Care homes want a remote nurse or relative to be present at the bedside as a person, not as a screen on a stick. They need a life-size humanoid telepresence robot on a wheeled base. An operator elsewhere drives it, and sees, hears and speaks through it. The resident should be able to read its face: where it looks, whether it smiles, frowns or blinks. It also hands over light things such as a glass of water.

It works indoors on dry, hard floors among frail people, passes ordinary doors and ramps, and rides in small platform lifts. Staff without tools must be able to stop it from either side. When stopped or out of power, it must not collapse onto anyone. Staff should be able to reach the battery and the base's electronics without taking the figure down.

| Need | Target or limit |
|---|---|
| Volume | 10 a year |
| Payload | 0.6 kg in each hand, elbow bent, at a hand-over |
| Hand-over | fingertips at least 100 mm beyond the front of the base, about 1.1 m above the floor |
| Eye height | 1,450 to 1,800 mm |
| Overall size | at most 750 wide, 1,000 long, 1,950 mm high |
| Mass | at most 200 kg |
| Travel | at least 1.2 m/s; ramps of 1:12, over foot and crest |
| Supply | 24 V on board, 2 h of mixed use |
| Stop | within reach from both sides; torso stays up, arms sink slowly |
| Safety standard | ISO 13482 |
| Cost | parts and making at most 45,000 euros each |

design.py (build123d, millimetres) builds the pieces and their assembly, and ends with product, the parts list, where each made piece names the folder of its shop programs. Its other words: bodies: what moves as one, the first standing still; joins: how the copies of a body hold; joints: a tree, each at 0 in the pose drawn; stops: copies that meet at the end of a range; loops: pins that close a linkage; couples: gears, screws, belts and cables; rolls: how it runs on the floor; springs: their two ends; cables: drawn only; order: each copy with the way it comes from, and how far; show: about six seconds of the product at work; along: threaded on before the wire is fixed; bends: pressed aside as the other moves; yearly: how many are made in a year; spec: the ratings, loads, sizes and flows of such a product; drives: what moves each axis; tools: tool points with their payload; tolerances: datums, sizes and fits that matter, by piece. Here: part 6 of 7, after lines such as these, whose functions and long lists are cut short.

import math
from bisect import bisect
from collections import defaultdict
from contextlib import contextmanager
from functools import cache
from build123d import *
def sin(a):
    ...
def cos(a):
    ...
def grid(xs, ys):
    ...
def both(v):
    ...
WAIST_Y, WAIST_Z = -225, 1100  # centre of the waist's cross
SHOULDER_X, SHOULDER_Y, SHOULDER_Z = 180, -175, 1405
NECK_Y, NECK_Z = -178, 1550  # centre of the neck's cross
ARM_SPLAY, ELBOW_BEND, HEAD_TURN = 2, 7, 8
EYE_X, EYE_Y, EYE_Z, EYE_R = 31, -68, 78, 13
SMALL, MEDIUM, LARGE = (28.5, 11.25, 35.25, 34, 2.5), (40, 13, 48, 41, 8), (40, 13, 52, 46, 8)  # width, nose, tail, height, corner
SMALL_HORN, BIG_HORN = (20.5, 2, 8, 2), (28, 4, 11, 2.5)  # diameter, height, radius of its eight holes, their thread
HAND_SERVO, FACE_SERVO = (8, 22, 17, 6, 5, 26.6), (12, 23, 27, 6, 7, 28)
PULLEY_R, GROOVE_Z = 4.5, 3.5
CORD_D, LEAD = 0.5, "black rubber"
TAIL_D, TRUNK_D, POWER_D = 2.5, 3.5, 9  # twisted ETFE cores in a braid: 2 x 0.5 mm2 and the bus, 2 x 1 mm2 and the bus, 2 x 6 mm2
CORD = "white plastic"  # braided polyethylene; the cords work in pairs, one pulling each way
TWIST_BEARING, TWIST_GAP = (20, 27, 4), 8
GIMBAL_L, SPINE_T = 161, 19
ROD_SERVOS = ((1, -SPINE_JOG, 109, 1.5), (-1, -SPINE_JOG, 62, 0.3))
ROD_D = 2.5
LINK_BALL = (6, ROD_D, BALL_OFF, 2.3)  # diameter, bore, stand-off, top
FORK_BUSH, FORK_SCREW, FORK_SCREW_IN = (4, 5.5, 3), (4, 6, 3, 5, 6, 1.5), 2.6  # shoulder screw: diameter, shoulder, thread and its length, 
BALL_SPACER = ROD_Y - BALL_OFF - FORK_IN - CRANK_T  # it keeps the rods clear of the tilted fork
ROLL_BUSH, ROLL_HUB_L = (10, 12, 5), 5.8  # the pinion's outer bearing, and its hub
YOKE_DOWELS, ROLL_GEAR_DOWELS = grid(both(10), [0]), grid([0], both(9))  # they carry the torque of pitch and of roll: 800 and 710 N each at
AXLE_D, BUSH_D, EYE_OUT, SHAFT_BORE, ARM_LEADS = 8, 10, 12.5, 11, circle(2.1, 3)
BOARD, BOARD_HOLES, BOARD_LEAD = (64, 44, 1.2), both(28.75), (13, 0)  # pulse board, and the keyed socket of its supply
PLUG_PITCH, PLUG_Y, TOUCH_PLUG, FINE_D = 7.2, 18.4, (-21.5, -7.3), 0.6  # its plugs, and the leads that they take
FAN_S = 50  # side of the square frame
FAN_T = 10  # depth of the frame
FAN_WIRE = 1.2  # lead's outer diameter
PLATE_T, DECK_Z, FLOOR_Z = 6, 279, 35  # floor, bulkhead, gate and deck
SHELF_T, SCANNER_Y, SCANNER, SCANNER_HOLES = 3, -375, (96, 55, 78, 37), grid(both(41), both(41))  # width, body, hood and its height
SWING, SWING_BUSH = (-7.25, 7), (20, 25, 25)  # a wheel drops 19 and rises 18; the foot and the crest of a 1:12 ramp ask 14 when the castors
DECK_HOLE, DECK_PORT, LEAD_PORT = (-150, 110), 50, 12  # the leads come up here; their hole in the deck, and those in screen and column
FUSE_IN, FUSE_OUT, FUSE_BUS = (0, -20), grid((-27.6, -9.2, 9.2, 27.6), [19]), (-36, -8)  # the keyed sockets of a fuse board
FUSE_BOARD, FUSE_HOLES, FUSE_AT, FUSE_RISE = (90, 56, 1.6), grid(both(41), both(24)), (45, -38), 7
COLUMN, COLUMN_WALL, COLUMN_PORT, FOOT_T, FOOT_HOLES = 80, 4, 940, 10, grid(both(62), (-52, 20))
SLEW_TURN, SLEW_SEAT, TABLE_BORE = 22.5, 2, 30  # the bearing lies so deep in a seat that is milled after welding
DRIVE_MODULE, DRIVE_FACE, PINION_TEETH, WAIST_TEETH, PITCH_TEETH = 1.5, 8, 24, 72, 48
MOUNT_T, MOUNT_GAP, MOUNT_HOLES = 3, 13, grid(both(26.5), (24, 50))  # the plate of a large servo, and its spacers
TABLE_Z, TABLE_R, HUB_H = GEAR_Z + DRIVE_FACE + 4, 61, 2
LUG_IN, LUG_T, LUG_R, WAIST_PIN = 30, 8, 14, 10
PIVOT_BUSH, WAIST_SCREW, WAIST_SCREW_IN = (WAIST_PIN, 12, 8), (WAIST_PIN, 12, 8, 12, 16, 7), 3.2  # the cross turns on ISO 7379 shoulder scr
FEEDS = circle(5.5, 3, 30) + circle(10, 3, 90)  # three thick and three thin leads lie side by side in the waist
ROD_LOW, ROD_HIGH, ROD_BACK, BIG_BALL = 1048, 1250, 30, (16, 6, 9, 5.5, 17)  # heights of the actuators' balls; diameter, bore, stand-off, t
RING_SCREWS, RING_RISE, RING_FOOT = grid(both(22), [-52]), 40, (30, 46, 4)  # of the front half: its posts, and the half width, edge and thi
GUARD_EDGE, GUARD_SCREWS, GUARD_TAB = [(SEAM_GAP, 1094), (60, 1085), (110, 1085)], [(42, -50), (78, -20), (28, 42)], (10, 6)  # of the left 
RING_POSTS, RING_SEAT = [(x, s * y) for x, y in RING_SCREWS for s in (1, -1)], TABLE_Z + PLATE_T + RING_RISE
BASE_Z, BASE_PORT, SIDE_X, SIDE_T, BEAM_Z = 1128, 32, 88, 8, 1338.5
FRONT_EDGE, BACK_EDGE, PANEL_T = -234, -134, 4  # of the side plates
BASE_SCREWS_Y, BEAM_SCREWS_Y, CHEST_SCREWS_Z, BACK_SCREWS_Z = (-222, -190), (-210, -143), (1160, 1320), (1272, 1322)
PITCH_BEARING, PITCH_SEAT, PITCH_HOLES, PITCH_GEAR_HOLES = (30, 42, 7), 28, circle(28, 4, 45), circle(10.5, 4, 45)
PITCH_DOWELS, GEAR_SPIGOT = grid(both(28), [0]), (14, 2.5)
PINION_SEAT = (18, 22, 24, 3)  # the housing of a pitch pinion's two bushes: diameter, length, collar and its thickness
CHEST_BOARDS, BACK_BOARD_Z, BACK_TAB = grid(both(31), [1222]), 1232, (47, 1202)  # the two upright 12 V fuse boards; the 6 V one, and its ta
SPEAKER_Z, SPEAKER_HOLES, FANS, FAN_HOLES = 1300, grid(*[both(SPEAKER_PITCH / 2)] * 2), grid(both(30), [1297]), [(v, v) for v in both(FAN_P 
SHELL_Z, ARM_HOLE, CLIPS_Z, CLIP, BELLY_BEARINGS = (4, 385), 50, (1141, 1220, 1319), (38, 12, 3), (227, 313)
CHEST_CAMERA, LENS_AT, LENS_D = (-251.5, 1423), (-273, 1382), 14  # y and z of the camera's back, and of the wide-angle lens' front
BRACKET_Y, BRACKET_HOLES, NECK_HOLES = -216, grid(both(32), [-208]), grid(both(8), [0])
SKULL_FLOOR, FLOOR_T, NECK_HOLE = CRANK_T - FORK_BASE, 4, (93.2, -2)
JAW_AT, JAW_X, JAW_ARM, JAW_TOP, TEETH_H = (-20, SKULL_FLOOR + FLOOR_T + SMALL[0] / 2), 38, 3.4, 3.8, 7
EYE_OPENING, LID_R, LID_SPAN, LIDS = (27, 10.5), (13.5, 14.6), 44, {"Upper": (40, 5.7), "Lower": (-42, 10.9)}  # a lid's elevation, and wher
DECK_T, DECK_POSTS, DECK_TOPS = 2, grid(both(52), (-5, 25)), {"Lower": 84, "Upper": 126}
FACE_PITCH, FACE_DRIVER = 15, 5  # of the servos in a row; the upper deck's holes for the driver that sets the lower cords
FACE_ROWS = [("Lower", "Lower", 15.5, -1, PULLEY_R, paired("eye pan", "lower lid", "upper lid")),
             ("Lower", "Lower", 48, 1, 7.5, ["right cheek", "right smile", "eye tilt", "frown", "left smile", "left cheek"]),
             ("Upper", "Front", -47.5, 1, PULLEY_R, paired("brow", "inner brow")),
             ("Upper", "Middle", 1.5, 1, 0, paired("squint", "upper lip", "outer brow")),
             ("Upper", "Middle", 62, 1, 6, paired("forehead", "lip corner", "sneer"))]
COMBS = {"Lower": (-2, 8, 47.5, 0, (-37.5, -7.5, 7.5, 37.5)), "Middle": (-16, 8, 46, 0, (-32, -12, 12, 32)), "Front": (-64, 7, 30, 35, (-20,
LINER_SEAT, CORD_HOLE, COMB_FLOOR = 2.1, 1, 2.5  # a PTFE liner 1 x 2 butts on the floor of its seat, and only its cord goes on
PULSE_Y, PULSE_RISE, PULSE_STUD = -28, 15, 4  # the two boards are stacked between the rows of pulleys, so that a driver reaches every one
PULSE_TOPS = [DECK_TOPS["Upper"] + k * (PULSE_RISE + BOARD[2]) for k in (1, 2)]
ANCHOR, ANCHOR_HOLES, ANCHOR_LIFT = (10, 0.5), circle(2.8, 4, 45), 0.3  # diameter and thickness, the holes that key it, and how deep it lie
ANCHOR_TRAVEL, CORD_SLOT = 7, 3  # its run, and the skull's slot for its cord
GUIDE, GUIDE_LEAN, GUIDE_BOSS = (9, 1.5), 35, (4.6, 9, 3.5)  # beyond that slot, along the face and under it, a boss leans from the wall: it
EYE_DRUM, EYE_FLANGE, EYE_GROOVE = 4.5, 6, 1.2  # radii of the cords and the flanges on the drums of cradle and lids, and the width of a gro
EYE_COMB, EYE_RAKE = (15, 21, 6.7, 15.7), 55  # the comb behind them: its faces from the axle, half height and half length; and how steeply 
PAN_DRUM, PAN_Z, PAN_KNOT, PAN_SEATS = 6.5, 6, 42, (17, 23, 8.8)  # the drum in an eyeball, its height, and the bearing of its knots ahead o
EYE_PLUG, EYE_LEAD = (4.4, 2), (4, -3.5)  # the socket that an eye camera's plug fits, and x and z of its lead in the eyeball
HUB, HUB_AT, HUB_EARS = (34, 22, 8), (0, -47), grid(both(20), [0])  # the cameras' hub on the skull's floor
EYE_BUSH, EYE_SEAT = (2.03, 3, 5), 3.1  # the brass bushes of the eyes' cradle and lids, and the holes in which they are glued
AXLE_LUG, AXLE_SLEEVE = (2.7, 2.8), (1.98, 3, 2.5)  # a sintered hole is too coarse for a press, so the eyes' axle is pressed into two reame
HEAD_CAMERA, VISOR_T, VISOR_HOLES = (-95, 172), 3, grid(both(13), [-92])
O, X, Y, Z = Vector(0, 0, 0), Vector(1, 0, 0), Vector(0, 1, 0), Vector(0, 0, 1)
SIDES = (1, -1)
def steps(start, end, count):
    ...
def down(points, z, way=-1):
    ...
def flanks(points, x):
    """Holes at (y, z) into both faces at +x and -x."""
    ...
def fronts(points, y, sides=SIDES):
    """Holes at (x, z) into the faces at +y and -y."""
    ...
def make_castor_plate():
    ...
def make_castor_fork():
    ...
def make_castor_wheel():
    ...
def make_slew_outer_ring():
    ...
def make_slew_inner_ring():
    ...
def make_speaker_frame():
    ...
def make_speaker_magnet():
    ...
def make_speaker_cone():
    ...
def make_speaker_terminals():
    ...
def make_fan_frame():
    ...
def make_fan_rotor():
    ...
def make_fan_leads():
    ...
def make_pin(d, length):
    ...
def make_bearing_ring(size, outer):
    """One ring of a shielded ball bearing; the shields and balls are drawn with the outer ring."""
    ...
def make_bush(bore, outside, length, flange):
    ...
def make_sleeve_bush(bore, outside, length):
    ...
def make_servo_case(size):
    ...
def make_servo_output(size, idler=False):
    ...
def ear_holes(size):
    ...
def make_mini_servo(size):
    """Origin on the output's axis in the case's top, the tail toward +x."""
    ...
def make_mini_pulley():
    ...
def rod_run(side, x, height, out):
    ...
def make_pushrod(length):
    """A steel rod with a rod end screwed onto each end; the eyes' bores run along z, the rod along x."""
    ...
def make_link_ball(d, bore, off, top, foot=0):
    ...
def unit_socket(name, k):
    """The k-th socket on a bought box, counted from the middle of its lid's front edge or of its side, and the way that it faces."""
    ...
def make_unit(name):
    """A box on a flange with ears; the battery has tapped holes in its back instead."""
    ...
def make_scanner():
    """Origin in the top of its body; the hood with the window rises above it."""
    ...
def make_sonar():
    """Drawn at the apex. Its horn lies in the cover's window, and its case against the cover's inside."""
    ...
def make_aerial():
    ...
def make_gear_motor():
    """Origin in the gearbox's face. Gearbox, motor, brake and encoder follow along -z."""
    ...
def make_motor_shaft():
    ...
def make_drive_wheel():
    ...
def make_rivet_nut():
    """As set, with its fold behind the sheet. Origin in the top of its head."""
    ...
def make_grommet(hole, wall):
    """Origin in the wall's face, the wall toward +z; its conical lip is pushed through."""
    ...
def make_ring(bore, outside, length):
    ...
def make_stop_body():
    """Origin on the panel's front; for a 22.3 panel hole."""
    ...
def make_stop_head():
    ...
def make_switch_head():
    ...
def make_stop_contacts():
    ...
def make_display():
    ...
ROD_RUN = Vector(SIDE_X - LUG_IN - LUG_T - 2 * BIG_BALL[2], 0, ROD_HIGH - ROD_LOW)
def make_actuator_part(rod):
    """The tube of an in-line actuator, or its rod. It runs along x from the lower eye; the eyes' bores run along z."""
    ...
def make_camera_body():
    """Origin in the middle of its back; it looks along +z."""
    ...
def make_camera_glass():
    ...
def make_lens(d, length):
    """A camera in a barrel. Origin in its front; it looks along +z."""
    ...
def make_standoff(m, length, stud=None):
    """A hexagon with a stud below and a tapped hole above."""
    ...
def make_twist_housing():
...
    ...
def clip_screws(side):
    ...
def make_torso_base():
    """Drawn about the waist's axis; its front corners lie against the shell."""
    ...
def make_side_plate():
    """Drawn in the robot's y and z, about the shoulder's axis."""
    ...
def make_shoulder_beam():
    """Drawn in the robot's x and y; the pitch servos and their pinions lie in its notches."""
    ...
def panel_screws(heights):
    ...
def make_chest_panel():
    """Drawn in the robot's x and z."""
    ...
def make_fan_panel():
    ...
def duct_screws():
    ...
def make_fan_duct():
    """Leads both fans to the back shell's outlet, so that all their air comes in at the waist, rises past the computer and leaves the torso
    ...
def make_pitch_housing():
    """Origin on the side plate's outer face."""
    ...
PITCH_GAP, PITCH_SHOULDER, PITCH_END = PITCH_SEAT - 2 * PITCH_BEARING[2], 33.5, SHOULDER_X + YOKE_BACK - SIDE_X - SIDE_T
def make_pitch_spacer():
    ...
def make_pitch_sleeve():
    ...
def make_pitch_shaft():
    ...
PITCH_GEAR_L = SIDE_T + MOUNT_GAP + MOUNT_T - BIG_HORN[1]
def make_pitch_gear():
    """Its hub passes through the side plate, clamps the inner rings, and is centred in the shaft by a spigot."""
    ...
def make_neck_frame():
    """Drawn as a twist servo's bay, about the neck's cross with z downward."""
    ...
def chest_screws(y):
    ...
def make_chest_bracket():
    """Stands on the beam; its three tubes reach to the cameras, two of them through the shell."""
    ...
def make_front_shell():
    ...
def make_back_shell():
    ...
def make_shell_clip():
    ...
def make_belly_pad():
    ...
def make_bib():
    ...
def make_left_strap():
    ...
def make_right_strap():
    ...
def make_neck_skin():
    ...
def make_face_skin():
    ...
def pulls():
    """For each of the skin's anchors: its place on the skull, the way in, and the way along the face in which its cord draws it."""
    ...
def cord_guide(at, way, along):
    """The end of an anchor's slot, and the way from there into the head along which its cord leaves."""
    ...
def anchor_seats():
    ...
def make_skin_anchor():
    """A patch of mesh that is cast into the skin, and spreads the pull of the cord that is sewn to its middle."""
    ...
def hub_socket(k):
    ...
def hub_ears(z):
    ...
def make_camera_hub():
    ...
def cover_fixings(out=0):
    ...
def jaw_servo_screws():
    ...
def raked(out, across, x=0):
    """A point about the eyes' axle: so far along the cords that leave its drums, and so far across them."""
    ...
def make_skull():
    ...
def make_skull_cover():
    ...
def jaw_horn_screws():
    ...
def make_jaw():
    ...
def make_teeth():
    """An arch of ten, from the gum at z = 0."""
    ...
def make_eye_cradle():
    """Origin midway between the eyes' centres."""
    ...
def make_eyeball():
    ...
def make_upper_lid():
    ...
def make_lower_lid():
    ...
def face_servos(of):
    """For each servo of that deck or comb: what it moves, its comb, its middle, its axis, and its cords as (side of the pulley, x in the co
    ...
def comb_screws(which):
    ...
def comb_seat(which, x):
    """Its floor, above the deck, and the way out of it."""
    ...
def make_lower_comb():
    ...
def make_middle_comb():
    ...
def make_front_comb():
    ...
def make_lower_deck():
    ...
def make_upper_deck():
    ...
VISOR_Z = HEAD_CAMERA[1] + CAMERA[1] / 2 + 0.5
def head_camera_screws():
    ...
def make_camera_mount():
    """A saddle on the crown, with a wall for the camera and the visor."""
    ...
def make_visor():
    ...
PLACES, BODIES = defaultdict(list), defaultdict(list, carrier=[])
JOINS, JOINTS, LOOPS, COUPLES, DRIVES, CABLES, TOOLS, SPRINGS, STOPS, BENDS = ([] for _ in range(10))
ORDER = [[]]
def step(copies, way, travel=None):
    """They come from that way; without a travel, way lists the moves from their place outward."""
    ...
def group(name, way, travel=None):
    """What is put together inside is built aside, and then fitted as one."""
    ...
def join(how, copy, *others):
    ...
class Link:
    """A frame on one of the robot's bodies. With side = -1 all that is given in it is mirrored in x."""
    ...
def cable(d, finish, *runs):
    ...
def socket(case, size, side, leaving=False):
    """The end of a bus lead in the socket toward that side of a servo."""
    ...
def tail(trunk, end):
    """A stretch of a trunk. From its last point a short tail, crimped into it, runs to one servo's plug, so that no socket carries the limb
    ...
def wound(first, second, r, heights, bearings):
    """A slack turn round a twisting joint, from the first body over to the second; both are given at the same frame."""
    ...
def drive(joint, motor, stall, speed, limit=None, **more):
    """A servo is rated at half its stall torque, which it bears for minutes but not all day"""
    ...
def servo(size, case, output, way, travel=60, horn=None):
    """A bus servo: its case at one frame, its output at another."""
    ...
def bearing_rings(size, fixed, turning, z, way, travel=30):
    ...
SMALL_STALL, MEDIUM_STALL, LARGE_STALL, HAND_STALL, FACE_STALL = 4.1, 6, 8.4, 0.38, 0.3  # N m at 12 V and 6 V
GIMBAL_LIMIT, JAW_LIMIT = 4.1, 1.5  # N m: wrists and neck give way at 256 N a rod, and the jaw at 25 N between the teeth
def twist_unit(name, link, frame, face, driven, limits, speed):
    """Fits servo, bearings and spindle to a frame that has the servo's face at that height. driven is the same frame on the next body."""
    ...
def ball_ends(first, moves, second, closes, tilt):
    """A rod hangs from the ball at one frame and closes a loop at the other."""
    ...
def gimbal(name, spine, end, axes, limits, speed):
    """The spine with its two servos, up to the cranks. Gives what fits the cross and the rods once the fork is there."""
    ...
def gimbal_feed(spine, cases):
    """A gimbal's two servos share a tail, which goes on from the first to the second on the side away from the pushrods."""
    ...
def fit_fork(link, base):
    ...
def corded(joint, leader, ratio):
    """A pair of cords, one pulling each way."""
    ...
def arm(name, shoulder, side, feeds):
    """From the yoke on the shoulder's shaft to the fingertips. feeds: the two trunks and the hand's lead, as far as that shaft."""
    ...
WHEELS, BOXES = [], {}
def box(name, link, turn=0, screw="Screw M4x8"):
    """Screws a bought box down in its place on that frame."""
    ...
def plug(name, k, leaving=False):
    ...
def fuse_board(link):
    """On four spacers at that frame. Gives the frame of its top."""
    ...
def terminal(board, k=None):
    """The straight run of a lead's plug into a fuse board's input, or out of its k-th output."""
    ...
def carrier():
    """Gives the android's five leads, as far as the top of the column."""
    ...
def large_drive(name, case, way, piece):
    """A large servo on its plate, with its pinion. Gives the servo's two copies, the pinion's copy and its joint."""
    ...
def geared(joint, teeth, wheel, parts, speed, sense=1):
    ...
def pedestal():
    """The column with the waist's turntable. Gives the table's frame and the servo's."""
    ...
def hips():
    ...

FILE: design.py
def shoulder_unit(name, chest, side):
    """A side plate with the shoulder's bearings, shaft, gears and servo. Gives the shoulder's frame and the servo's."""
    still = chest.frame((side * SHOULDER_X, SHOULDER_Y, SHOULDER_Z), turn=90 - 90 * side)
    shoulder = still.moved(body=f"{name} shoulder")
    fixed, turning = (link.frame((SIDE_X + SIDE_T - SHOULDER_X, 0, 0), X, Y) for link in (still, shoulder))
    plate = chest.put("Side plate", (side * (SIDE_X + SIDE_T / 2) - SIDE_T / 2, SHOULDER_Y, SHOULDER_Z), X, Y, way=Z)
    fixed.dowels(down(PITCH_DOWELS, 0), plate)
    seat = fixed.frame((0, -centres(PITCH_TEETH), -SIDE_T))
    with group(f"{name} pinion bushes", seat.way(Z), 15):
        housing = seat.put("Pinion housing", way=Z)
        for z, way in ((0, -Z), (PINION_SEAT[1] - PIVOT_BUSH[2], Z)):
            join("press", seat.put("Bush 10x8", (0, 0, z), way=way, travel=12), housing)
    join("press", housing, plate)
    with group(f"{name} shoulder bearings", fixed.way(Z), 15):
        fixed.put("Pitch housing", way=Z)
        bearing_rings(6806, fixed, turning, PITCH_SEAT - PITCH_BEARING[2], -Z, 35)
        fixed.put("Pitch spacer", (0, 0, PITCH_BEARING[2]), way=-Z, travel=30)
        turning.put("Pitch sleeve", (0, 0, PITCH_BEARING[2]), way=-Z, travel=30)
        bearing_rings(6806, fixed, turning, 0, -Z)
    fixed.screws("Screw M4x12", down(PITCH_HOLES, 4))
    with group(f"{name} shaft", turning.way(Z), 40):
        turning.dowels(down(YOKE_DOWELS, PITCH_END), turning.put("Pitch shaft", way=Z))
    wheel = turning.put("Pitch gear", (0, 0, -PITCH_GEAR_L), way=-Z, travel=25)
    turning.screws("Screw M4x30", down(PITCH_GEAR_HOLES, -PITCH_GEAR_L, 1))
    join("press", turning.put("Cable bush", (0, 0, -PITCH_GEAR_L), -Z, way=-Z, travel=10), wheel)
    case = fixed.frame((0, -centres(PITCH_TEETH), -SIDE_T - MOUNT_GAP - MOUNT_T), Z, -X)
    step([case.put("Servo spacer", (x, y, MOUNT_T)) for x, y in MOUNT_HOLES], case.way(-Z), 10)
    parts = large_drive(f"{name} pitch", case, -Z, "Pitch pinion")
    case.screws("Screw M4x25", down(MOUNT_HOLES, 0, 1))  # the pinion's bushes place the servo and take the tooth force; its plate holds the torque alone
    geared(shoulder.hinge(f"{name} shoulder pitch", still, O, X * -side, (-30, 120)), PITCH_TEETH, wheel, parts, 90, -side)
    return shoulder, case


def waist_rods(table, chest):
    """Two actuators hold the torso and tilt it; ring and guard keep fingers out of the joint. Gives their frames, and those of their upper eyes."""
    tubes, eyes_up = [], []
    for s, joint, other in ((1, "waist pitch", "waist roll"), (-1, "waist roll", "waist pitch")):
        name, off = "left" if s > 0 else "right", BIG_BALL[2]
        low = table.frame((s * (LUG_IN + LUG_T + off), ROD_BACK, ROD_LOW), X * s)
        high = chest.frame((s * (SIDE_X - off), WAIST_Y + ROD_BACK, ROD_HIGH), X * -s)
        run = Vector(s * ROD_RUN.X, 0, ROD_RUN.Z).normalized()
        tube = Link(f"{name} waist actuator", Plane(low.point(O), run, run.cross(Y)).location)
        rod = tube.moved(body=f"{name} waist rod")
        unit = tube.put("Waist actuator tube"), rod.put("Waist actuator rod")
        step([*unit, low.put("Waist actuator ball"), high.put("Waist actuator ball")], Y, 70)
        low.screws("Screw M6x25", down([(0, 0)], BIG_BALL[3]))
        rod.slide(rod.body, tube, X, (-20, 20), holds_by=list(unit))  # its lead screw locks itself, so the torso stays up without power
        ball_ends(low, tube.body, high, rod.body, 18)
        drive(joint, unit, 2 * 0.6 * (ROD_BACK if s > 0 else (low.point(O) - Z * WAIST_Z).cross(run).Y * -s), 30, **{"with": other})
        tubes.append(tube)
        eyes_up.append(high)
    return tubes, eyes_up


def face_servo(name, head, middle, axis, top):
    """Gives the servo's copies, its pulley's frame as the head is drawn, and the middle of the pulley's groove."""
    at = Vector(*axis, top + FACE_SERVO[4])
    case = head.frame(at, Z, Y * math.copysign(1, middle[1] - axis[1]))
    motor = case.put("Face servo case"), case.moved(body=f"{name} pulley").put("Face servo pulley")
    step(motor, head.way(Z), 25)
    case.screws("Pan screw M2x4", ear_holes(FACE_SERVO))
    return motor, head.moved(body=f"{name} pulley"), at + Z * GROOVE_Z


def eyes(head, skull):
    """Gives, for each of the seven eye drives: its joint, the lever of its cords, and the last stretch of each of the two."""
    middle = head.frame((0, EYE_Y, EYE_Z))
    cradle = middle.moved(body="eye cradle")
    balls = {s: cradle.frame((s * EYE_X, 0, 0), body=f"{name} eye") for name, s in (("left", 1), ("right", -1))}
    copies, moved = {}, {}
    sleeves = [middle.put("Axle sleeve", (s * (AXLE_LUG[0] + (AXLE_LUG[1] - AXLE_SLEEVE[2]) / 2), 0, 0), X * s, way=X * s, travel=6) for s in SIDES]
    join("glue", skull, *sleeves)

    def to_drum(x, across, body, elevation):
        """Through the skull's comb, on that side of the axle, and round a drum whose bridge stands at that elevation, to the bridge's far end."""
        first = EYE_RAKE + 90 * across
        last = 180 - elevation - 360 * (across < 0) + 45 * across
        turn = [(x, EYE_DRUM * cos(a), EYE_DRUM * sin(a)) for a in steps(first, last, round(abs(last - first) / 30))]
        return middle.along(*((raked(v, across * EYE_DRUM, x), raked(-1, 0)) for v in EYE_COMB[1::-1]), turn[0]) + middle.moved(body=body).along(*turn[1:])

    for which, (elevation, hub) in LIDS.items():
        for name, s in (("left", 1), ("right", -1)):
            lid = middle.moved(Rot(-elevation, 0, 0) * Rot(0, 90 - 90 * s, 0), f"{name} {which.lower()} lid")
            with group(lid.body, lid.way(Y * cos(elevation) + Z * s * sin(elevation)), 25):
                join("glue", lid.put(f"{which} lid", way=Z), lid.put("Eye bush", (hub, 0, 0), X, way=-X, travel=8))
            joint = middle.moved(body=lid.body).hinge(lid.body, head, O, X if elevation > 0 else -X, (0, 35 if elevation > 0 else 15))
            moved[joint] = joint, EYE_DRUM, [to_drum(s * (hub + EYE_BUSH[2] / 2), v, lid.body, elevation) for v in both(math.copysign(1, -elevation))]
    with group("eyes", head.way(Y), 30):
        join("glue", cradle.put("Eye cradle", way=Z), cradle.put("Eye bush", (-2.5, 0, 0), X, way=-X, travel=8))
        for s, ball in balls.items():
            copies[s] = ball.put("Eyeball", way=-Y, travel=20)
            join("glue", ball.put("Eye camera", (0, -EYE_R, 0), -Y, way=-Y, travel=10), copies[s])
    join("press", middle.put("Pin 2x32", (-16, 0, 0), X, way=X, travel=70), *sleeves)
    moved["eye tilt"] = cradle.hinge("eye tilt", head, O, X, (-20, 20)), EYE_DRUM, [to_drum(0, v, cradle.body, 0) for v in both(-1)]
    for s, ball in balls.items():
        join("press", ball.put("Knurled pin 2x22", (0, 0, -11), way=Z, travel=25), copies[s])
        joint = ball.hinge(f"{ball.body} pan", cradle, O, Z, (-30, 30))
        moved[joint] = joint, PAN_DRUM, [cradle.along(*(((s * EYE_X + v, y, PAN_Z), -Y) for y in (*PAN_SEATS[1::-1], 0))) + ball.along(*((v * cos(a), -PAN_DRUM * sin(a), PAN_Z + up) for a, up in ((PAN_KNOT - 4, 0), (PAN_KNOT, 0.8), (PAN_KNOT, 2.5))))
                                         for v in both(PAN_DRUM)]
    return moved


# The ways of the skin's liners on the left, from their combs to the skull
LINERS = {"frown": [(7, -49, 64), (2, -68, 67)], "smile": [(30, -22, 89), (36, -48, 65), (41, -66, 52)], "cheek": [(44, -32, 90), (46, -47, 80)], "squint": [(41, -39, 128), (51, -52, 88), (49, -60, 72)],
          "lip corner": [(32, -43, 133), (59, -38, 106), (62, -32, 72), (56, -39, 48), (47, -53, 34)], "upper lip": [(34, -40, 131), (49, -37, 99), (42, -36, 78), (30, -43, 66), (12, -70, 53)],
          "sneer": [(10, -39, 136), (38, -48, 132), (56, -45, 118), (57, -34, 69), (41, -43, 58), (16, -70, 69)], "outer brow": [(22, -43, 138), (35, -54, 133)], "forehead": [(36, -48, 146), (23, -63, 153)], "brow": [], "inner brow": []}

def head_unit(head, end):
    """Skull, eyes and servos, built aside. Gives the skull's copy and the jaw servo's frame."""
    # Each cord runs in a PTFE liner, from its seat in a comb to its seat in the skull or the cradle, where the cord's pull keeps it; only the cord is drawn
    # A cord is tensioned under its pulley's clamp screw: with the cover off and the skin on, a driver reaches all 28 from above
    skull = head.put("Skull", way=Z)
    fit_fork(end, skull)
    head.inserts(down(DECK_POSTS, DECK_TOPS["Lower"] - DECK_T), skull)
    join("glue", head.put("Teeth", (0, 0, SKULL_FLOOR - TEETH_H), way=-Z, travel=10), skull)
    head.put("Camera hub", (*HUB_AT, SKULL_FLOOR + FLOOR_T), way=Z, travel=12)
    head.screws("Tapping screw 2.2x6.5", hub_ears(2.5))
    case = head.frame((JAW_X - SMALL_HORN[1], *JAW_AT), X, -Z)
    jaw = head.moved(body="jaw")
    motor = servo("Small", case, case.moved(body=jaw.body), head.way(Z), 30)
    head.screws("Button screw M2.5x8", jaw_servo_screws())
    drive(jaw.hinge("jaw", head, (0, *JAW_AT), X, (0, 20)), motor, SMALL_STALL, 150, JAW_LIMIT)
    moved, anchors = eyes(head, skull), pulls()
    for which, top in DECK_TOPS.items():
        with group(f"{which.lower()} deck", head.way(Z if which == "Lower" else Y), 34 if which == "Lower" else 150):
            head.put(f"{which} deck", (0, 0, top - DECK_T), way=Z)
            for comb in dict.fromkeys(row[1] for row in FACE_ROWS if row[0] == which):
                head.put(f"{comb} comb", (0, 0, top), way=Z, travel=10)
                head.screws("Tapping screw 2.2x9.5", down(comb_screws(comb), top - DECK_T, 1))
            for name, comb, middle, axis, cords in face_servos(which):
                motor, pulley, groove = face_servo(name, head, middle, axis, top)
                if name in moved:
                    joint, lever, ends = moved[name]
                    corded(pulley.hinge(pulley.body, head, groove, Z), joint, lever / PULLEY_R)
                    drive(joint, motor, FACE_STALL * lever / PULLEY_R, 300)
                else:  # the skin draws its anchor back
                    drive(pulley.hinge(name, head, groove, Z * cords[0][0], (0, round(math.degrees(ANCHOR_TRAVEL / PULLEY_R)))), motor, FACE_STALL, 450)
                    (mouth, way, along), out = anchors[name], -1 if "right" in name else 1
                    eye, inward = cord_guide(mouth, way, along)
                    ends = [head.along(*((out * x, y, z) for x, y, z in LINERS[name.removeprefix("left ").removeprefix("right ")]), *((eye + inward * v, -inward) for v in (GUIDE_BOSS[1], 0)), mouth + along * 5 + way * 0.5, mouth - way * ANCHOR_LIFT)]
                for (s, x), cord_end in zip(cords, ends):
                    floor, leaving = comb_seat(comb, x)
                    round_pulley = [groove + X * s * PULLEY_R * cos(a) + Y * PULLEY_R * sin(a) for a in (90, 50, 0)]
                    cable(CORD_D, CORD, pulley.along(*round_pulley[:2]), head.along(round_pulley[2], floor + Z * top + Y * COMB_FLOOR, *((floor + Z * top + leaving * v, leaving) for v in (0.5, COMBS[comb][1] - COMB_FLOOR))), cord_end)
            for level in PULSE_TOPS * (which == "Upper"):
                step([head.put("Board standoff", (x, PULSE_Y, level - BOARD[2] - PULSE_RISE)) for x in BOARD_HOLES], head.way(Z), 10)
                head.put("Pulse board", (0, PULSE_Y, level - BOARD[2]), way=Z, travel=10)
                head.screws("Pan screw M2x4", down(grid(BOARD_HOLES, [PULSE_Y]), level) * (level == PULSE_TOPS[-1]))
        if which == "Lower":
            step([head.put("Deck standoff", (x, y, top)) for x, y in DECK_POSTS], head.way(Z), 10)
        else:
            head.screws("Button screw M3x6", down(DECK_POSTS, top))
    for which, _, row, *_ in FACE_ROWS:  # each row's leads are bundled, and go up behind the decks and forward between two columns: twelve to the lower pulse board, sixteen to the upper one
        z, s = DECK_TOPS[which] - FACE_SERVO[2] + FACE_SERVO[4] - 3, 1 if row > 20 else -1
        x, level = s * FACE_PITCH, PULSE_TOPS[row < 20] + 2
        under = [(-22 * s, row + 14, z + 5), (0, row + 19, z + 4), (x, row + 36, z)] if row < -20 else [(-22 * s, row + 4, z + 0.5), (0, row + 7, z - 0.5), (x, row + 19, z + 0.5 * (row > 20))]
        behind = [(x, 58, z)] * (row < 20) + ([(x, 76, z + 18)] if which == "Lower" else [(x, 76, z + 3)] * (row < 20))
        cable(4, "#c8642a rubber", head.along(*under, *behind, (x, 85, 122), (x, 78, 143), (x, 52, level + 5), (x, 15, level + 2), (s * 2.5 * PLUG_PITCH, PULSE_Y + PLUG_Y + 1, level)))
    return skull, case


def fit_jaw(head):
    jaw = head.moved(body="jaw")
    with group("jaw", head.way(-Z), 45):
        chin = jaw.put("Jaw", way=Z)
        join("glue", jaw.put("Teeth", (0, 0, JAW_TOP), way=Z, travel=10), chin)
    jaw.screws("Screw M2x5", jaw_horn_screws())
    join("press", jaw.put("Knurled pin 4x10", (-JAW_X - JAW_ARM, *JAW_AT), X, way=-X, travel=30), chin)
    return chin


def depth_camera(link, way, travel=20):
    step([link.put("Depth camera body"), link.put("Depth camera glass")], way, travel)


def head_covers(head, skull, chin):
    with group("face skin", head.way(-Y), 140):
        anchors = [head.put("Skin anchor", seat.origin, seat.z_dir, seat.x_dir) for seat in anchor_seats()]
        step(anchors, head.way(-Y), 20)
        skin = head.put("Face skin")
        ORDER[-1].append({"put": [skin], "in_place": "poured"})
        join("overmould", skin, *anchors)  # the skin is drawn at rest, and its anchors with it
    join("snap", skin, skull)  # its studs are pulled through the skull, and those of its chin through the jaw, which stretches it
    BENDS.append([skin, chin])
    with group("skull cover", head.way(Y * cos(36) + Z * sin(36)), 110):
        shell = head.put("Skull cover", way=Z)
        with group("head camera", head.way(Z - Y).normalized(), 30):
            mount = head.put("Camera mount", way=Z)
            depth_camera(head.frame((0, *HEAD_CAMERA), -Y), head.way(-Y))
            head.screws("Screw M3x10", head_camera_screws())
            head.put("Visor", (0, 0, VISOR_Z), way=-Y, travel=90)
            head.screws("Tapping screw 2.2x9.5", down(VISOR_HOLES, VISOR_Z + VISOR_T))
        join("glue", mount, shell)
    head.screws("Tapping screw 2.2x9.5", cover_fixings(), 0.06)


def torso_shell(name, chest, side, travel):
    with group(f"{name.lower()} shell", Y * side, travel):
        shell = chest.moved(LEAN).put(f"{name} shell", way=Z)
        for at, way in clip_screws(side):
            join("stake", chest.put("Rivet nut", at, -way, way=-way, travel=12), shell)
    return shell


def android(feeds):
    table, waist_servo = pedestal()
    chest, world = Link("torso"), Link("carrier")
    axis = chest.frame((0, WAIST_Y, 0))
    cross = axis.frame((0, 0, WAIST_Z), body="waist cross")
    cross.hinge("waist pitch", table, O, X, (-10, 10))
    chest.hinge("waist roll", cross, (0, WAIST_Y, WAIST_Z), Y, (-10, 10))
    cross.put("Waist cross", way=Z, travel=30)
    cross.screws("Shoulder screw 10x12", flanks([(0, 0)], LUG_IN - 0.3), WAIST_SCREW[1] - WAIST_SCREW_IN)
    tubes, eyes_up = waist_rods(table, chest)
    hips()
    neck = chest.moved(Pos(0, NECK_Y, NECK_Z) * Rot(0, 180, 0))
    head = chest.moved(Pos(0, NECK_Y, NECK_Z) * Rot(0, 0, HEAD_TURN), "head")
    end = head.moved(Rot(0, 180, 0))
    spine, shoulders = end.moved(body="neck"), {}
    with group("torso frame", [Z * 32, Y * -150]):
        with group("torso base", Z, 10):
            plate = axis.put("Torso base", (0, 0, BASE_Z), way=Z)
            upper_lugs = [axis.put("Upper lug", (0, y, WAIST_Z), -Y, way=-Z, travel=10) for y in (LUG_IN + LUG_T, -LUG_IN)]
            join("weld", plate, *upper_lugs)
            for s, lug in zip(SIDES, upper_lugs):
                join("press", axis.put("Bush 10x8", (0, s * LUG_IN, WAIST_Z), Y * s, way=Y * s, travel=12), lug)
            join("snap", axis.put("Waist grommet", (0, 0, BASE_Z + PLATE_T), -Z, way=Z, travel=12), plate)
        for name, s in (("left", 1), ("right", -1)):
            with group(f"{name} side", X * s, 80):
                shoulders[s] = shoulder_unit(name, chest, s)
            chest.screws("Sunk screw M4x12", down(grid([s * (SIDE_X + SIDE_T / 2)], BASE_SCREWS_Y), BASE_Z, 1))
            if s > 0:
                with group("neck", -X, 80):
                    chest.put("Shoulder beam", (0, 0, BEAM_Z), way=Z)
                    frame = neck.put("Neck frame", way=-Z, travel=10)
                    chest.screws("Screw M4x12", down([(x, NECK_Y + y) for x, y in NECK_HOLES], BEAM_Z, 1))
                    twist = twist_unit("neck yaw", neck, frame, GIMBAL_L, spine, (HEAD_TURN - 60, HEAD_TURN + 60), 120)
                    cases, close = gimbal("neck", spine, end, ("neck pitch", "neck roll"), ((-25, 25), (-15, 15)), 120)
            chest.screws("Screw M4x16", [(Vector(s * (SIDE_X + SIDE_T), y, BEAM_Z + SIDE_T / 2), X * -s) for y in BEAM_SCREWS_Y])
    cross.screws("Shoulder screw 10x12", fronts([(0, 0)], LUG_IN - 0.3), WAIST_SCREW[1] - WAIST_SCREW_IN)
    for eye in eyes_up:
        eye.screws("Screw M6x25", down([(0, 0)], BIG_BALL[3]))
    for s, mate in ((1, ""), (-1, " mate")):
        holes = [(s * x, y) for x, y in GUARD_SCREWS]
        with group("waist guard" + mate, (X * s + Y * 0.4).normalized(), 120):
            axis.inserts(down(holes, BASE_Z), axis.put("Waist guard" + mate, way=Z))
        axis.screws("Screw M3x10", down(holes, BASE_Z + PLATE_T))
    for s, mate in ((-1, ""), (1, " mate")):
        step([table.put("Waist ring" + mate)], [Y * s * 3, Z * 9, Y * s * 90])
        step([table.put("Button screw M4x10", (x, y, RING_SEAT + RING_FOOT[2])) for x, y in ring_screws(s)], Z, 80)
    front, back = chest.frame((0, FRONT_EDGE, 0), -Y), chest.frame((0, BACK_EDGE + PANEL_T, 0), -Y)
    with group("chest panel", -Y, 40):
        front.put("Chest panel", way=Z)
        boards = {s: fuse_board(chest.frame((x, FRONT_EDGE, z), Y, Z * s)) for s, (x, z) in zip(SIDES, CHEST_BOARDS)}
        step([front.put(f"Speaker {part}", (0, SPEAKER_Z, PANEL_T), turn=180) for part in ("frame", "magnet", "cone", "terminals")], -Y, 40)
        front.screws("Button screw M3x6", down([(x, SPEAKER_Z + z) for x, z in SPEAKER_HOLES], PANEL_T + 0.8))
        box("Computer", front.frame((0, 0, PANEL_T)), 180, "Screw M4x6")
    front.screws("Button screw M4x10", down(panel_screws(CHEST_SCREWS_Z), PANEL_T))
    with group("fan panel", Y, 20):
        back.put("Fan panel", way=Z)
        back_board = fuse_board(back.frame((0, BACK_BOARD_Z, PANEL_T)))
        for (x, z), name in zip(FANS, ("left fan", "right fan")):
            frame = back.frame((x, z, PANEL_T))
            rotor = frame.moved(body=name)
            step([frame.put("Fan frame"), rotor.put("Fan rotor"), frame.put("Fan leads")], -Y, 15)
            rotor.hinge(name, frame, O, Z)  # the fan's own motor turns it, and it is no axis
        back.screws("Screw M4x14", down([(x + u, z + v) for x, z in FANS for u, v in FAN_HOLES], PANEL_T + FAN_T))
    back.screws("Button screw M4x10", down(panel_screws(BACK_SCREWS_Z), 0, 1))
    chest.put("Fan duct", way=Y, travel=20)
    chest.screws("Screw M3x8", duct_screws())
    with group("chest bracket", -Y, 30):
        join("glue", chest.put("Chest bracket", way=Z), chest.put("Wide-angle camera", (0, *LENS_AT), -Y, way=-Y, travel=20))
    chest.screws("Screw M4x12", down(BRACKET_HOLES, BEAM_Z + SIDE_T + 4))
    with group("head", head.way(Z), 30):
        skull, jaw_servo = head_unit(head, end)
    close()
    chin = fit_jaw(head)

    front_shell = torso_shell("Front", chest, -1, 150)
    for at, way in belly_screws(0.05):
        chest.frame(at, -way, Z.cross(-way)).put("Belly pad", way=Z, travel=10)
    chest.screws("Button screw M3x12", belly_screws(0.05 + CLIP[2]))
    bib = chest.moved(BIB).put("Bib", way=-Y, travel=100)
    depth_camera(chest.frame((0, *CHEST_CAMERA), -Y), -Y)
    chest.screws("Screw M3x8", chest_screws(CHEST_CAMERA[0] + 4.5))
    torso_shell("Back", chest, 1, 120)
    for at, way, along in clip_seats():
        chest.frame(at, -way, along).put("Shell clip", way=Z, travel=8)
    chest.screws("Button screw M3x10", clip_screws(1) + clip_screws(-1), CLIP[2])
    join("glue", bib, front_shell)
    for name in ("Left", "Right"):
        strap = chest.moved(BIB).put(f"{name} strap", way=Z - Y, travel=30)
        join("sew", strap, bib)
        join("glue", strap, front_shell)

    def lane(x):
        """Up in front of the fans, and round the back of the beam."""
        return chest.along((x, -150, 1294), (x, -149.5, 1320), (x, -145, 1330), (x, -135, 1334), (x, -126, 1339), (x, -124, 1352))

    for name, s in (("left", 1), ("right", -1)):
        shoulder, case = shoulders[s]
        upper, lower = (terminal(boards[s], k) for k in ((3, 2) if s > 0 else (0, 1)))
        runs = [upper + chest.along((s * 46, -185, 1258), (s * 32, -160, 1280)) + tail(lane(s * 24)[:2], socket(case, LARGE, -s)) + lane(s * 24)[2:], lower + chest.along((s * 50, -182, 1238), (s * 42, -160, 1268)) + lane(s * 33),
                terminal(back_board, 3 if s > 0 else 0) + chest.along((s * 27, -177, 1262), (s * 29, -168, 1279)) + lane(s * 28.5)]
        arm(name, shoulder, s, [run + chest.along((s * (40 + 2 * z), -150 + 2 * y * s, 1388 + 2 * z), *((s * x, SHOULDER_Y + y * s, SHOULDER_Z + z) for x in (62, 78, 120))) for run, (y, z) in zip(runs, ARM_LEADS)])
    collar = chest.put("Neck skin", way=Z, travel=320)  # stretched over the bare skull
    join("rests", collar, front_shell)  # it hugs the shells' collar, and stretches as the head moves
    head_covers(head, skull, chin)

    def via(dx, dy):
        return table.along((dx, dy, TABLE_Z), (dx, dy, 1060)) + axis.along((dx, dy, WAIST_Z + 12), (dx, dy, BASE_Z + 7))

    def to_computer(k, *way):
        """Its plugs stand upright, with their length free above them."""
        at = BOXES["Computer"].point(unit_socket("Computer", k)[0])
        return chest.along(*way, (at + Z * 28, -Z)) + plug("Computer", k)

    def through_panel(x, z):
        return [(x, -222, z - 4), (x, -240, z)]

    for s, rail in ((1, "left"), (-1, "right")):
        d, finish, offset, run = feeds[rail]
        cable(d, finish, run, via(*offset), chest.along((s * 8, -214, 1157), (s * 11, -196, 1167), (s * 11, -178, 1176), (s * 11, -171, 1196), (s * 11, -179, 1214)), terminal(boards[s]))
    for rail, end in (("6 V", chest.along((0, -227, 1152), (0, -211, 1178), (0, -195, 1202)) + terminal(back_board)),
                      ("19 V", to_computer(-4, (22, -227, 1152), (60, -222, 1166), (70, -221, 1215), (64, -217, 1282), *through_panel(54, 1307))),
                      ("network", to_computer(4, (-22, -227, 1152), (-60, -222, 1166), (-70, -221, 1215), (-64, -217, 1282), *through_panel(-54, 1307)))):
        d, finish, offset, run = feeds[rail]
        cable(d, finish, run, via(*offset), end)
    ports = [tube.along(((140, 13, 0), -Y)) for tube in tubes]
    cable(TRUNK_D, LEAD, terminal(boards[1], 0), tail(chest.along((48, -184, 1192), (44, -168, 1186)), ports[0]), tail(chest.along((0, -158, 1180), (-44, -166, 1180)), ports[1]), chest.along((-44, -178, 1162), (-16, -192, 1152), (-2, -208, 1148)), via(*FEEDS[3])[::-1],
          tail(world.along((3, WAIST_Y + 12, 975), (20, WAIST_Y + 6, COLUMN_PORT + 4), (38, WAIST_Y, COLUMN_PORT), (60, WAIST_Y - 6, COLUMN_PORT + 1), (84, WAIST_Y - 20, 948)), socket(waist_servo, LARGE, 1)))
    bus = [board.along((*FUSE_BUS, 6), (*FUSE_BUS, 20)) for board in (boards[1], boards[-1], back_board)]  # the servo bus goes from board to board
    cable(3, "grey rubber", bus[0], chest.along((27, -194, 1200), (32, -198, 1265), *through_panel(42, 1296)), to_computer(-3))
    cable(3, "grey rubber", bus[0], chest.along((21, -192, 1200), (20, -196, 1238), (-10, -193, 1254)), bus[1][::-1])
    cable(3, "grey rubber", bus[1], chest.along((-27, -192, 1252), (-34, -178, 1230)), bus[2][::-1])
    cable(2, LEAD, chest.along((3, -217.7, SPEAKER_Z + 22), (14, -208, 1328), (36, -208, 1316), *through_panel(46, 1309)), to_computer(-2, (32, -258, 1306)))
    for x, z in FANS:
        s = math.copysign(1, x)
        cable(2, LEAD, chest.along(((x, BACK_EDGE - FAN_WIRE / 2, z - FAN_S / 2 - 12), -Z), (x * 1.15, -137.5, 1249), (s * 52, -139, 1248), (s * 57, -162, 1270), (s * 56, -200, 1288), *through_panel(s * 47, 1302)), to_computer(-1 if s > 0 else 3, (s * 28, -254, 1308)))
    cable(3, LEAD, to_computer(0, (0, *CHEST_CAMERA), (0, -233, CHEST_CAMERA[1]), (8, -226, 1410), (15, -236, 1385), (12, -262, 1350)))
    cable(3, LEAD, to_computer(1, (0, LENS_AT[0] + 24, LENS_AT[1]), (0, -222, LENS_AT[1]), (-8, -209, LENS_AT[1]), (-34, -210, 1386), (-46, -226, 1362), (-30, -250, 1335)))

    def up_neck(r, x, y):
        """Wound round the neck's twist, and with a slack bow round its gimbal to the hole in the skull's floor."""
        bow = r - 23
        return wound(neck, spine, r, (146, 136), (95, 175)) + spine.along((3 - r, -8 + y, 118), (-26.5 - x, y, 80), (-26.5 - x, y - 8, 50), (-8, -29 - bow / 2, 34 + x), (14, -29 - bow / 2, 27 + x), (24 + x, y - 16, 18)) + head.along((-22 - x, y, -4), (-22 - x, y, SKULL_FLOOR + 6))

    cable(TRUNK_D, LEAD, terminal(boards[-1], 2), chest.along((-45.5, -184, 1216.5), (-24, -184, 1240.5), (-4, -172.5, 1280)), tail(lane(-3)[:-1] + chest.along((-6, -126, 1351.5), (-19, -139, 1353)), socket(twist, SMALL, -1)), neck.along((20.5, 31, 180.5), (20, 23.5, 159)),
          wound(neck, spine, 23, (148, 139), (80, 650)), gimbal_feed(spine, cases), spine.along((21.5, -12, 76), (21.5, 8, 52), (27, 10, 24)), tail(head.along((-25.5, 3.5, -3.5), (-20, 4, SKULL_FLOOR + 6), (-14, 4, 46)), socket(jaw_servo, SMALL, -1)))
    for k, level, r, x in ((2, PULSE_TOPS[0], 27, 2), (1, PULSE_TOPS[1], 30.7, -2)):
        over = [(x, 56, level + 11), (x + 1, 43, level + 12), (14, 32, level + 12), (29, 22, level + 11), *((BOARD_LEAD[0] + u, PULSE_Y + v, level + up) for u, v, up in ((17, 16, 7), (12, 4, 3), (3, 0, 1.8)))]
        cable(TRUNK_D, LEAD, terminal(back_board, k), chest.along((FUSE_OUT[k][0], -177, 1262), (FUSE_OUT[k][0], -168, 1279)), lane(FUSE_OUT[k][0]), chest.along((-14 - x, -138 + x, 1388)), up_neck(r, x, -2), head.along((-20 - x, 20, 50), (x - 6, 64, 62), (x, 83, 100), (x, 85.5, 124), (x, 77, 147), *over))
    hub = [head.along((hub_socket(k), -Z)) for k in range(4)]
    cable(3, "grey rubber", to_computer(2, *through_panel(-41, 1296), (-35.5, -246.5, 1296))[::-1], chest.along((-11.5, -199, 1285.5), (-17, -163.5, 1280.5)), lane(-15), chest.along((-31.5, -142, 1389)), up_neck(34.2, 0, -5.5), head.along((-20, -10.5, 49.5), (-14.5, -37.5, 42)), hub[0])
    cable(3, "grey rubber", head.along((0, *HEAD_CAMERA), (0, -66, HEAD_CAMERA[1]), (-8, -48, 172), (-36, -30, 168), (-55, -28, 138), (-61, -25, 105), (-55, -20, 70), (-30, -27, 50), (-8, -42, 46)), hub[1])
    for s, end_at in zip(SIDES, hub[:1:-1]):
        cable(1.5, LEAD, Link("left eye" if s > 0 else "right eye", head.at).along(*((s * EYE_X + EYE_LEAD[0] - 1, EYE_Y + y, EYE_Z + EYE_LEAD[1]) for y in (-6, 7))), head.along((s * EYE_X + 2, -50, 64), (s * 14 + 4, -47, 46)), end_at)


android(carrier())


def copies(piece, name):
    return [place * piece for place in PLACES[name]]


if __name__ == "__main__":
    assembly = Compound(children=[
        *copies(make_floor(), "Floor"),  # Floor
        *copies(make_web(), "Web"),  # Web
        *copies(make_swing_stud(), "Swing stud"),  # Swing stud
        *copies(make_castor_pad(), "Castor pad"),  # Castor pad
        *copies(make_bulkhead(), "Bulkhead"),  # Bulkhead
        *copies(make_drawer(), "Drawer"),  # Drawer
        *copies(make_swing_arm(), "Swing arm"),  # Swing arm
        *copies(make_scanner_shelf(), "Scanner shelf"),  # Scanner shelf
        *copies(make_scanner_screen(), "Scanner screen"),  # Scanner screen
        *copies(make_wheel_spring(), "Wheel spring"),  # Wheel spring
        *copies(make_spring_seat(), "Spring seat"),  # Spring seat
        *copies(make_deck(), "Deck"),  # Deck
        *copies(make_cover_post(), "Cover post"),  # Cover post
        *copies(make_battery_gate(), "Battery gate"),  # Battery gate
        *copies(make_front_cover(), "Front cover"),  # Front cover
        *copies(make_front_band(), "Front band"),  # Front band
        *copies(make_front_lens(), "Front lens"),  # Front lens
        *copies(make_charge_bezel(), "Charge bezel"),  # Charge bezel
        *copies(make_rear_cover(), "Rear cover"),  # Rear cover
        *copies(make_rear_lens(), "Rear lens"),  # Rear lens
        *copies(make_display_bezel(), "Display bezel"),  # Display bezel
        *copies(make_mounting_plate(), "Mounting plate"),  # Mounting plate
        *copies(make_tray(), "Tray"),  # Tray
        *copies(make_mast_foot(), "Mast foot"),  # Mast foot
        *copies(make_stop_mast(), "Stop mast"),  # Stop mast
        *copies(make_mast_cap(), "Mast cap"),  # Mast cap
        *copies(make_fuse_board(), "Fuse board"),  # Fuse board
        *copies(make_column_foot(), "Column foot"),  # Column foot
        *copies(make_column(), "Column"),  # Column
        *copies(make_column_flange(), "Column flange"),  # Column flange
        *copies(make_servo_plate(), "Servo plate"),  # Servo plate
        *copies(make_drive_pinion(), "Drive pinion"),  # Drive pinion
        *copies(make_pitch_pinion(), "Pitch pinion"),  # Pitch pinion
        *copies(make_pinion_housing(), "Pinion housing"),  # Pinion housing
        *copies(make_waist_gear(), "Waist gear"),  # Waist gear
        *copies(make_waist_bridge(), "Waist bridge"),  # Waist bridge
        *copies(make_waist_table(), "Waist table"),  # Waist table
        *copies(make_lower_lug(), "Lower lug"),  # Lower lug
        *copies(make_waist_cross(), "Waist cross"),  # Waist cross
        *copies(make_hip_former(), "Hip former"),  # Hip former
        *copies(make_skirt(), "Skirt"),  # Skirt
        *copies(make_waistband(), "Waistband"),  # Waistband
        *copies(make_torso_base(), "Torso base"),  # Torso base
        *copies(make_upper_lug(), "Upper lug"),  # Upper lug
        *copies(make_side_plate(), "Side plate"),  # Side plate
        *copies(make_pitch_housing(), "Pitch housing"),  # Pitch housing
        *copies(make_pitch_spacer(), "Pitch spacer"),  # Pitch spacer
        *copies(make_pitch_sleeve(), "Pitch sleeve"),  # Pitch sleeve
        *copies(make_pitch_shaft(), "Pitch shaft"),  # Pitch shaft
        *copies(make_pitch_gear(), "Pitch gear"),  # Pitch gear
        *copies(make_shoulder_beam(), "Shoulder beam"),  # Shoulder beam
        *copies(make_neck_frame(), "Neck frame"),  # Neck frame
        *copies(make_horn_disc(), "Horn disc"),  # Horn disc
        *copies(make_twist_housing(), "Twist housing"),  # Twist housing
        *copies(make_twist_spacer(), "Twist spacer"),  # Twist spacer
        *copies(make_twist_sleeve(), "Twist sleeve"),  # Twist sleeve
        *copies(make_twist_spindle(), "Twist spindle"),  # Twist spindle
        *copies(make_gimbal_spine(), "Gimbal spine"),  # Gimbal spine
        *copies(make_gimbal_crank(), "Gimbal crank"),  # Gimbal crank
        *copies(make_gimbal_cross(), "Gimbal cross"),  # Gimbal cross
        *copies(make_waist_ring(), "Waist ring"),  # Waist ring
        *copies(make_waist_ring_mate(), "Waist ring mate"),  # Waist ring mate
        *copies(make_waist_guard(), "Waist guard"),  # Waist guard
        *copies(make_waist_guard_mate(), "Waist guard mate"),  # Waist guard mate
        *copies(make_chest_panel(), "Chest panel"),  # Chest panel
        *copies(make_fan_panel(), "Fan panel"),  # Fan panel
        *copies(make_fan_duct(), "Fan duct"),  # Fan duct
        *copies(make_chest_bracket(), "Chest bracket"),  # Chest bracket
        *copies(make_skull(), "Skull"),  # Skull
        *copies(make_gimbal_fork(), "Gimbal fork"),  # Gimbal fork
        *copies(make_teeth(), "Teeth"),  # Teeth
        *copies(make_upper_lid(), "Upper lid"),  # Upper lid
        *copies(make_lower_lid(), "Lower lid"),  # Lower lid
        *copies(make_eye_cradle(), "Eye cradle"),  # Eye cradle
        *copies(make_eyeball(), "Eyeball"),  # Eyeball
        *copies(make_lower_deck(), "Lower deck"),  # Lower deck
        *copies(make_upper_deck(), "Upper deck"),  # Upper deck
        *copies(make_lower_comb(), "Lower comb"),  # Lower comb
        *copies(make_middle_comb(), "Middle comb"),  # Middle comb
        *copies(make_front_comb(), "Front comb"),  # Front comb
        *copies(make_pulse_board(), "Pulse board"),  # Pulse board
        *copies(make_jaw(), "Jaw"),  # Jaw
        *copies(make_front_shell(), "Front shell"),  # Front shell
        *copies(make_belly_pad(), "Belly pad"),  # Belly pad
        *copies(make_bib(), "Bib"),  # Bib
        *copies(make_back_shell(), "Back shell"),  # Back shell
        *copies(make_shell_clip(), "Shell clip"),  # Shell clip
        *copies(make_left_strap(), "Left strap"),  # Left strap
        *copies(make_right_strap(), "Right strap"),  # Right strap
        *copies(make_shoulder_yoke(), "Shoulder yoke"),  # Shoulder yoke
        *copies(make_upper_arm_frame(), "Upper arm frame"),  # Upper arm frame
        *copies(make_roll_pinion(), "Roll pinion"),  # Roll pinion
        *copies(make_roll_bridge(), "Roll bridge"),  # Roll bridge
        *copies(make_elbow_carrier(), "Elbow carrier"),  # Elbow carrier
        *copies(make_elbow_knuckle(), "Elbow knuckle"),  # Elbow knuckle
        *copies(make_forearm_frame(), "Forearm frame"),  # Forearm frame
        *copies(make_left_palm(), "Left palm"),  # Left palm
        *copies(make_finger_root(), "Finger root"),  # Finger root
        *copies(make_long_phalanx(), "Long phalanx"),  # Long phalanx
        *copies(make_middle_phalanx(), "Middle phalanx"),  # Middle phalanx
        *copies(make_fingertip(), "Fingertip"),  # Fingertip
        *copies(make_short_phalanx(), "Short phalanx"),  # Short phalanx
        *copies(make_thumb_root(), "Thumb root"),  # Thumb root
        *copies(make_hand_back(), "Hand back"),  # Hand back
        *copies(make_roll_gear(), "Roll gear"),  # Roll gear

        *copies(make_shoulder_cap(), "Shoulder cap"),  # Shoulder cap
        *copies(make_upper_arm_shell(), "Upper arm shell"),  # Upper arm shell
        *copies(make_forearm_front(), "Forearm front"),  # Forearm front
        *copies(make_shoulder_cap_mate(), "Shoulder cap mate"),  # Shoulder cap mate
        *copies(make_upper_arm_mate(), "Upper arm mate"),  # Upper arm mate
        *copies(make_forearm_back(), "Forearm back"),  # Forearm back
        *copies(make_right_palm(), "Right palm"),  # Right palm
        *copies(make_neck_skin(), "Neck skin"),  # Neck skin
        *copies(make_face_skin(), "Face skin"),  # Face skin
        *copies(make_skin_anchor(), "Skin anchor"),  # Skin anchor
        *copies(make_skull_cover(), "Skull cover"),  # Skull cover
        *copies(make_camera_mount(), "Camera mount"),  # Camera mount
        *copies(make_visor(), "Visor"),  # Visor
        *copies(make_castor_plate(), "Castor plate"),  # Castor plate
        *copies(make_castor_fork(), "Castor fork"),  # Castor fork
        *copies(make_castor_wheel(), "Castor wheel"),  # Castor wheel
        *copies(make_sleeve_bush(*SWING_BUSH), "Swing bush"),  # Swing bush
        *copies(make_gear_motor(), "Gear motor"),  # Gear motor
        *copies(make_motor_shaft(), "Gear motor shaft"),  # Gear motor shaft
        *copies(make_drive_wheel(), "Drive wheel"),  # Drive wheel
        *copies(make_ring(8.4, 26, 4), "Heavy washer M8"),  # Heavy washer M8
        *copies(make_unit("Carrier computer"), "Carrier computer"),  # Carrier computer
        *copies(make_unit("Wheel driver"), "Wheel driver"),  # Wheel driver
        *copies(make_unit("Safety controller"), "Safety controller"),  # Safety controller
        *copies(make_unit("Contactor"), "Contactor"),  # Contactor
        *copies(make_unit("Charging contact"), "Charging contact"),  # Charging contact
        *copies(make_unit("Fuse block"), "Fuse block"),  # Fuse block
        *copies(make_grommet(LEAD_PORT, SHELF_T), "Small grommet"),  # Small grommet
        *copies(make_scanner(), "Laser scanner"),  # Laser scanner
        *copies(make_grommet(DECK_PORT, PLATE_T), "Large grommet"),  # Large grommet
        *copies(make_unit("Battery"), "Battery"),  # Battery
        *copies(make_light_strip("Front"), "Front light strip"),  # Front light strip
        *copies(make_sonar(), "Sonar"),  # Sonar
        *copies(make_stop_body(), "Stop button body"),  # Stop button body
        *copies(make_stop_head(), "Stop button head"),  # Stop button head
        *copies(make_ring(22, 29, 6), "Stop button nut"),  # Stop button nut
        *copies(make_stop_contacts(), "Stop button contacts"),  # Stop button contacts
        *copies(make_light_strip("Rear"), "Rear light strip"),  # Rear light strip
        *copies(make_stop_body(), "Main switch body"),  # Main switch body
        *copies(make_switch_head(), "Main switch head"),  # Main switch head
        *copies(make_ring(22, 29, 6), "Main switch nut"),  # Main switch nut
        *copies(make_stop_contacts(), "Main switch contacts"),  # Main switch contacts
        *copies(make_display(), "Display"),  # Display
        *copies(make_unit("12 V converter"), "12 V converter"),  # 12 V converter
        *copies(make_unit("6 V converter"), "6 V converter"),  # 6 V converter
        *copies(make_unit("Servo contactor"), "Servo contactor"),  # Servo contactor
        *copies(make_unit("Router"), "Router"),  # Router
        *copies(make_aerial(), "Aerial"),  # Aerial
        *copies(make_unit("19 V converter"), "19 V converter"),  # 19 V converter
        *copies(make_ring(3.2, 6, FUSE_RISE), "Board spacer"),  # Board spacer
        *copies(make_grommet(LEAD_PORT, COLUMN_WALL), "Column grommet"),  # Column grommet
        *copies(make_slew_outer_ring(), "Waist bearing outer ring"),  # Waist bearing outer ring
        *copies(make_slew_inner_ring(), "Waist bearing inner ring"),  # Waist bearing inner ring
        *copies(make_ring(4.3, 8, MOUNT_GAP), "Servo spacer"),  # Servo spacer
        *copies(make_servo_case(LARGE), "Large servo case"),  # Large servo case
        *copies(make_servo_output(LARGE), "Large servo horn"),  # Large servo horn
        *copies(make_standoff(4, RING_RISE), "Ring standoff"),  # Ring standoff
        *copies(make_actuator_part(rod=False), "Waist actuator tube"),  # Waist actuator tube
        *copies(make_actuator_part(rod=True), "Waist actuator rod"),  # Waist actuator rod
        *copies(make_link_ball(*BIG_BALL), "Waist actuator ball"),  # Waist actuator ball
        *copies(make_grommet(BASE_PORT, PLATE_T), "Waist grommet"),  # Waist grommet
        *copies(make_bush(TABLE_BORE - 2, TABLE_BORE, 25, TABLE_BORE + 4), "Waist liner"),  # Waist liner
        *copies(make_bearing_ring(PITCH_BEARING, outer=True), "Bearing 6806 outer ring"),  # Bearing 6806 outer ring
        *copies(make_bearing_ring(PITCH_BEARING, outer=False), "Bearing 6806 inner ring"),  # Bearing 6806 inner ring
        *copies(make_bush(SHAFT_BORE - 2, SHAFT_BORE, 10, SHAFT_BORE + 2.5), "Cable bush"),  # Cable bush
        *copies(make_servo_case(SMALL), "Small servo case"),  # Small servo case
        *copies(make_servo_output(SMALL), "Small servo horn"),  # Small servo horn
        *copies(make_bearing_ring(TWIST_BEARING, outer=True), "Bearing 6704 outer ring"),  # Bearing 6704 outer ring
        *copies(make_bearing_ring(TWIST_BEARING, outer=False), "Bearing 6704 inner ring"),  # Bearing 6704 inner ring
        *copies(make_speaker_frame(), "Speaker frame"),  # Speaker frame
        *copies(make_speaker_magnet(), "Speaker magnet"),  # Speaker magnet
        *copies(make_speaker_cone(), "Speaker cone"),  # Speaker cone
        *copies(make_speaker_terminals(), "Speaker terminals"),  # Speaker terminals
        *copies(make_unit("Computer"), "Computer"),  # Computer
        *copies(make_fan_frame(), "Fan frame"),  # Fan frame
        *copies(make_fan_rotor(), "Fan rotor"),  # Fan rotor
        *copies(make_fan_leads(), "Fan leads"),  # Fan leads
        *copies(make_lens(LENS_D, 24), "Wide-angle camera"),  # Wide-angle camera
        *copies(make_lens(11, EYE_R - 6), "Eye camera"),  # Eye camera
        *copies(make_camera_hub(), "Camera hub"),  # Camera hub
        *copies(make_ring(*EYE_BUSH), "Eye bush"),  # Eye bush
        *copies(make_ring(*AXLE_SLEEVE), "Axle sleeve"),  # Axle sleeve
        *copies(make_pin(2, 22), "Knurled pin 2x22"),  # Knurled pin 2x22
        *copies(make_mini_servo(FACE_SERVO), "Face servo case"),  # Face servo case
        *copies(make_mini_pulley(), "Face servo pulley"),  # Face servo pulley
        *copies(make_standoff(3, DECK_TOPS["Upper"] - DECK_T - DECK_TOPS["Lower"]), "Deck standoff"),  # Deck standoff
        *copies(make_standoff(2, PULSE_RISE, PULSE_STUD), "Board standoff"),  # Board standoff
        *copies(make_pushrod(rod_run(*ROD_SERVOS[0]).length), "Long pushrod"),  # Long pushrod
        *copies(make_link_ball(*LINK_BALL), "Long pushrod ball"),  # Long pushrod ball
        *copies(make_pushrod(rod_run(*ROD_SERVOS[1]).length), "Short pushrod"),  # Short pushrod
        *copies(make_link_ball(*LINK_BALL), "Short pushrod ball"),  # Short pushrod ball
        *copies(make_ring(ROD_D + 0.1, 4, BALL_SPACER), "Ball spacer"),  # Ball spacer
        *copies(make_pin(4, 10), "Knurled pin 4x10"),  # Knurled pin 4x10
        *copies(make_rivet_nut(), "Rivet nut"),  # Rivet nut
        *copies(make_camera_body(), "Depth camera body"),  # Depth camera body
        *copies(make_camera_glass(), "Depth camera glass"),  # Depth camera glass
        *copies(make_bush(AXLE_D, BUSH_D, 10, 15), "Axle bush"),  # Axle bush
        *copies(make_sleeve_bush(*FORK_BUSH), "Bush 4x3"),  # Bush 4x3
        *copies(make_sleeve_bush(*ROLL_BUSH), "Bush 10x5"),  # Bush 10x5
        *copies(make_sleeve_bush(*PIVOT_BUSH), "Bush 10x8"),  # Bush 10x8
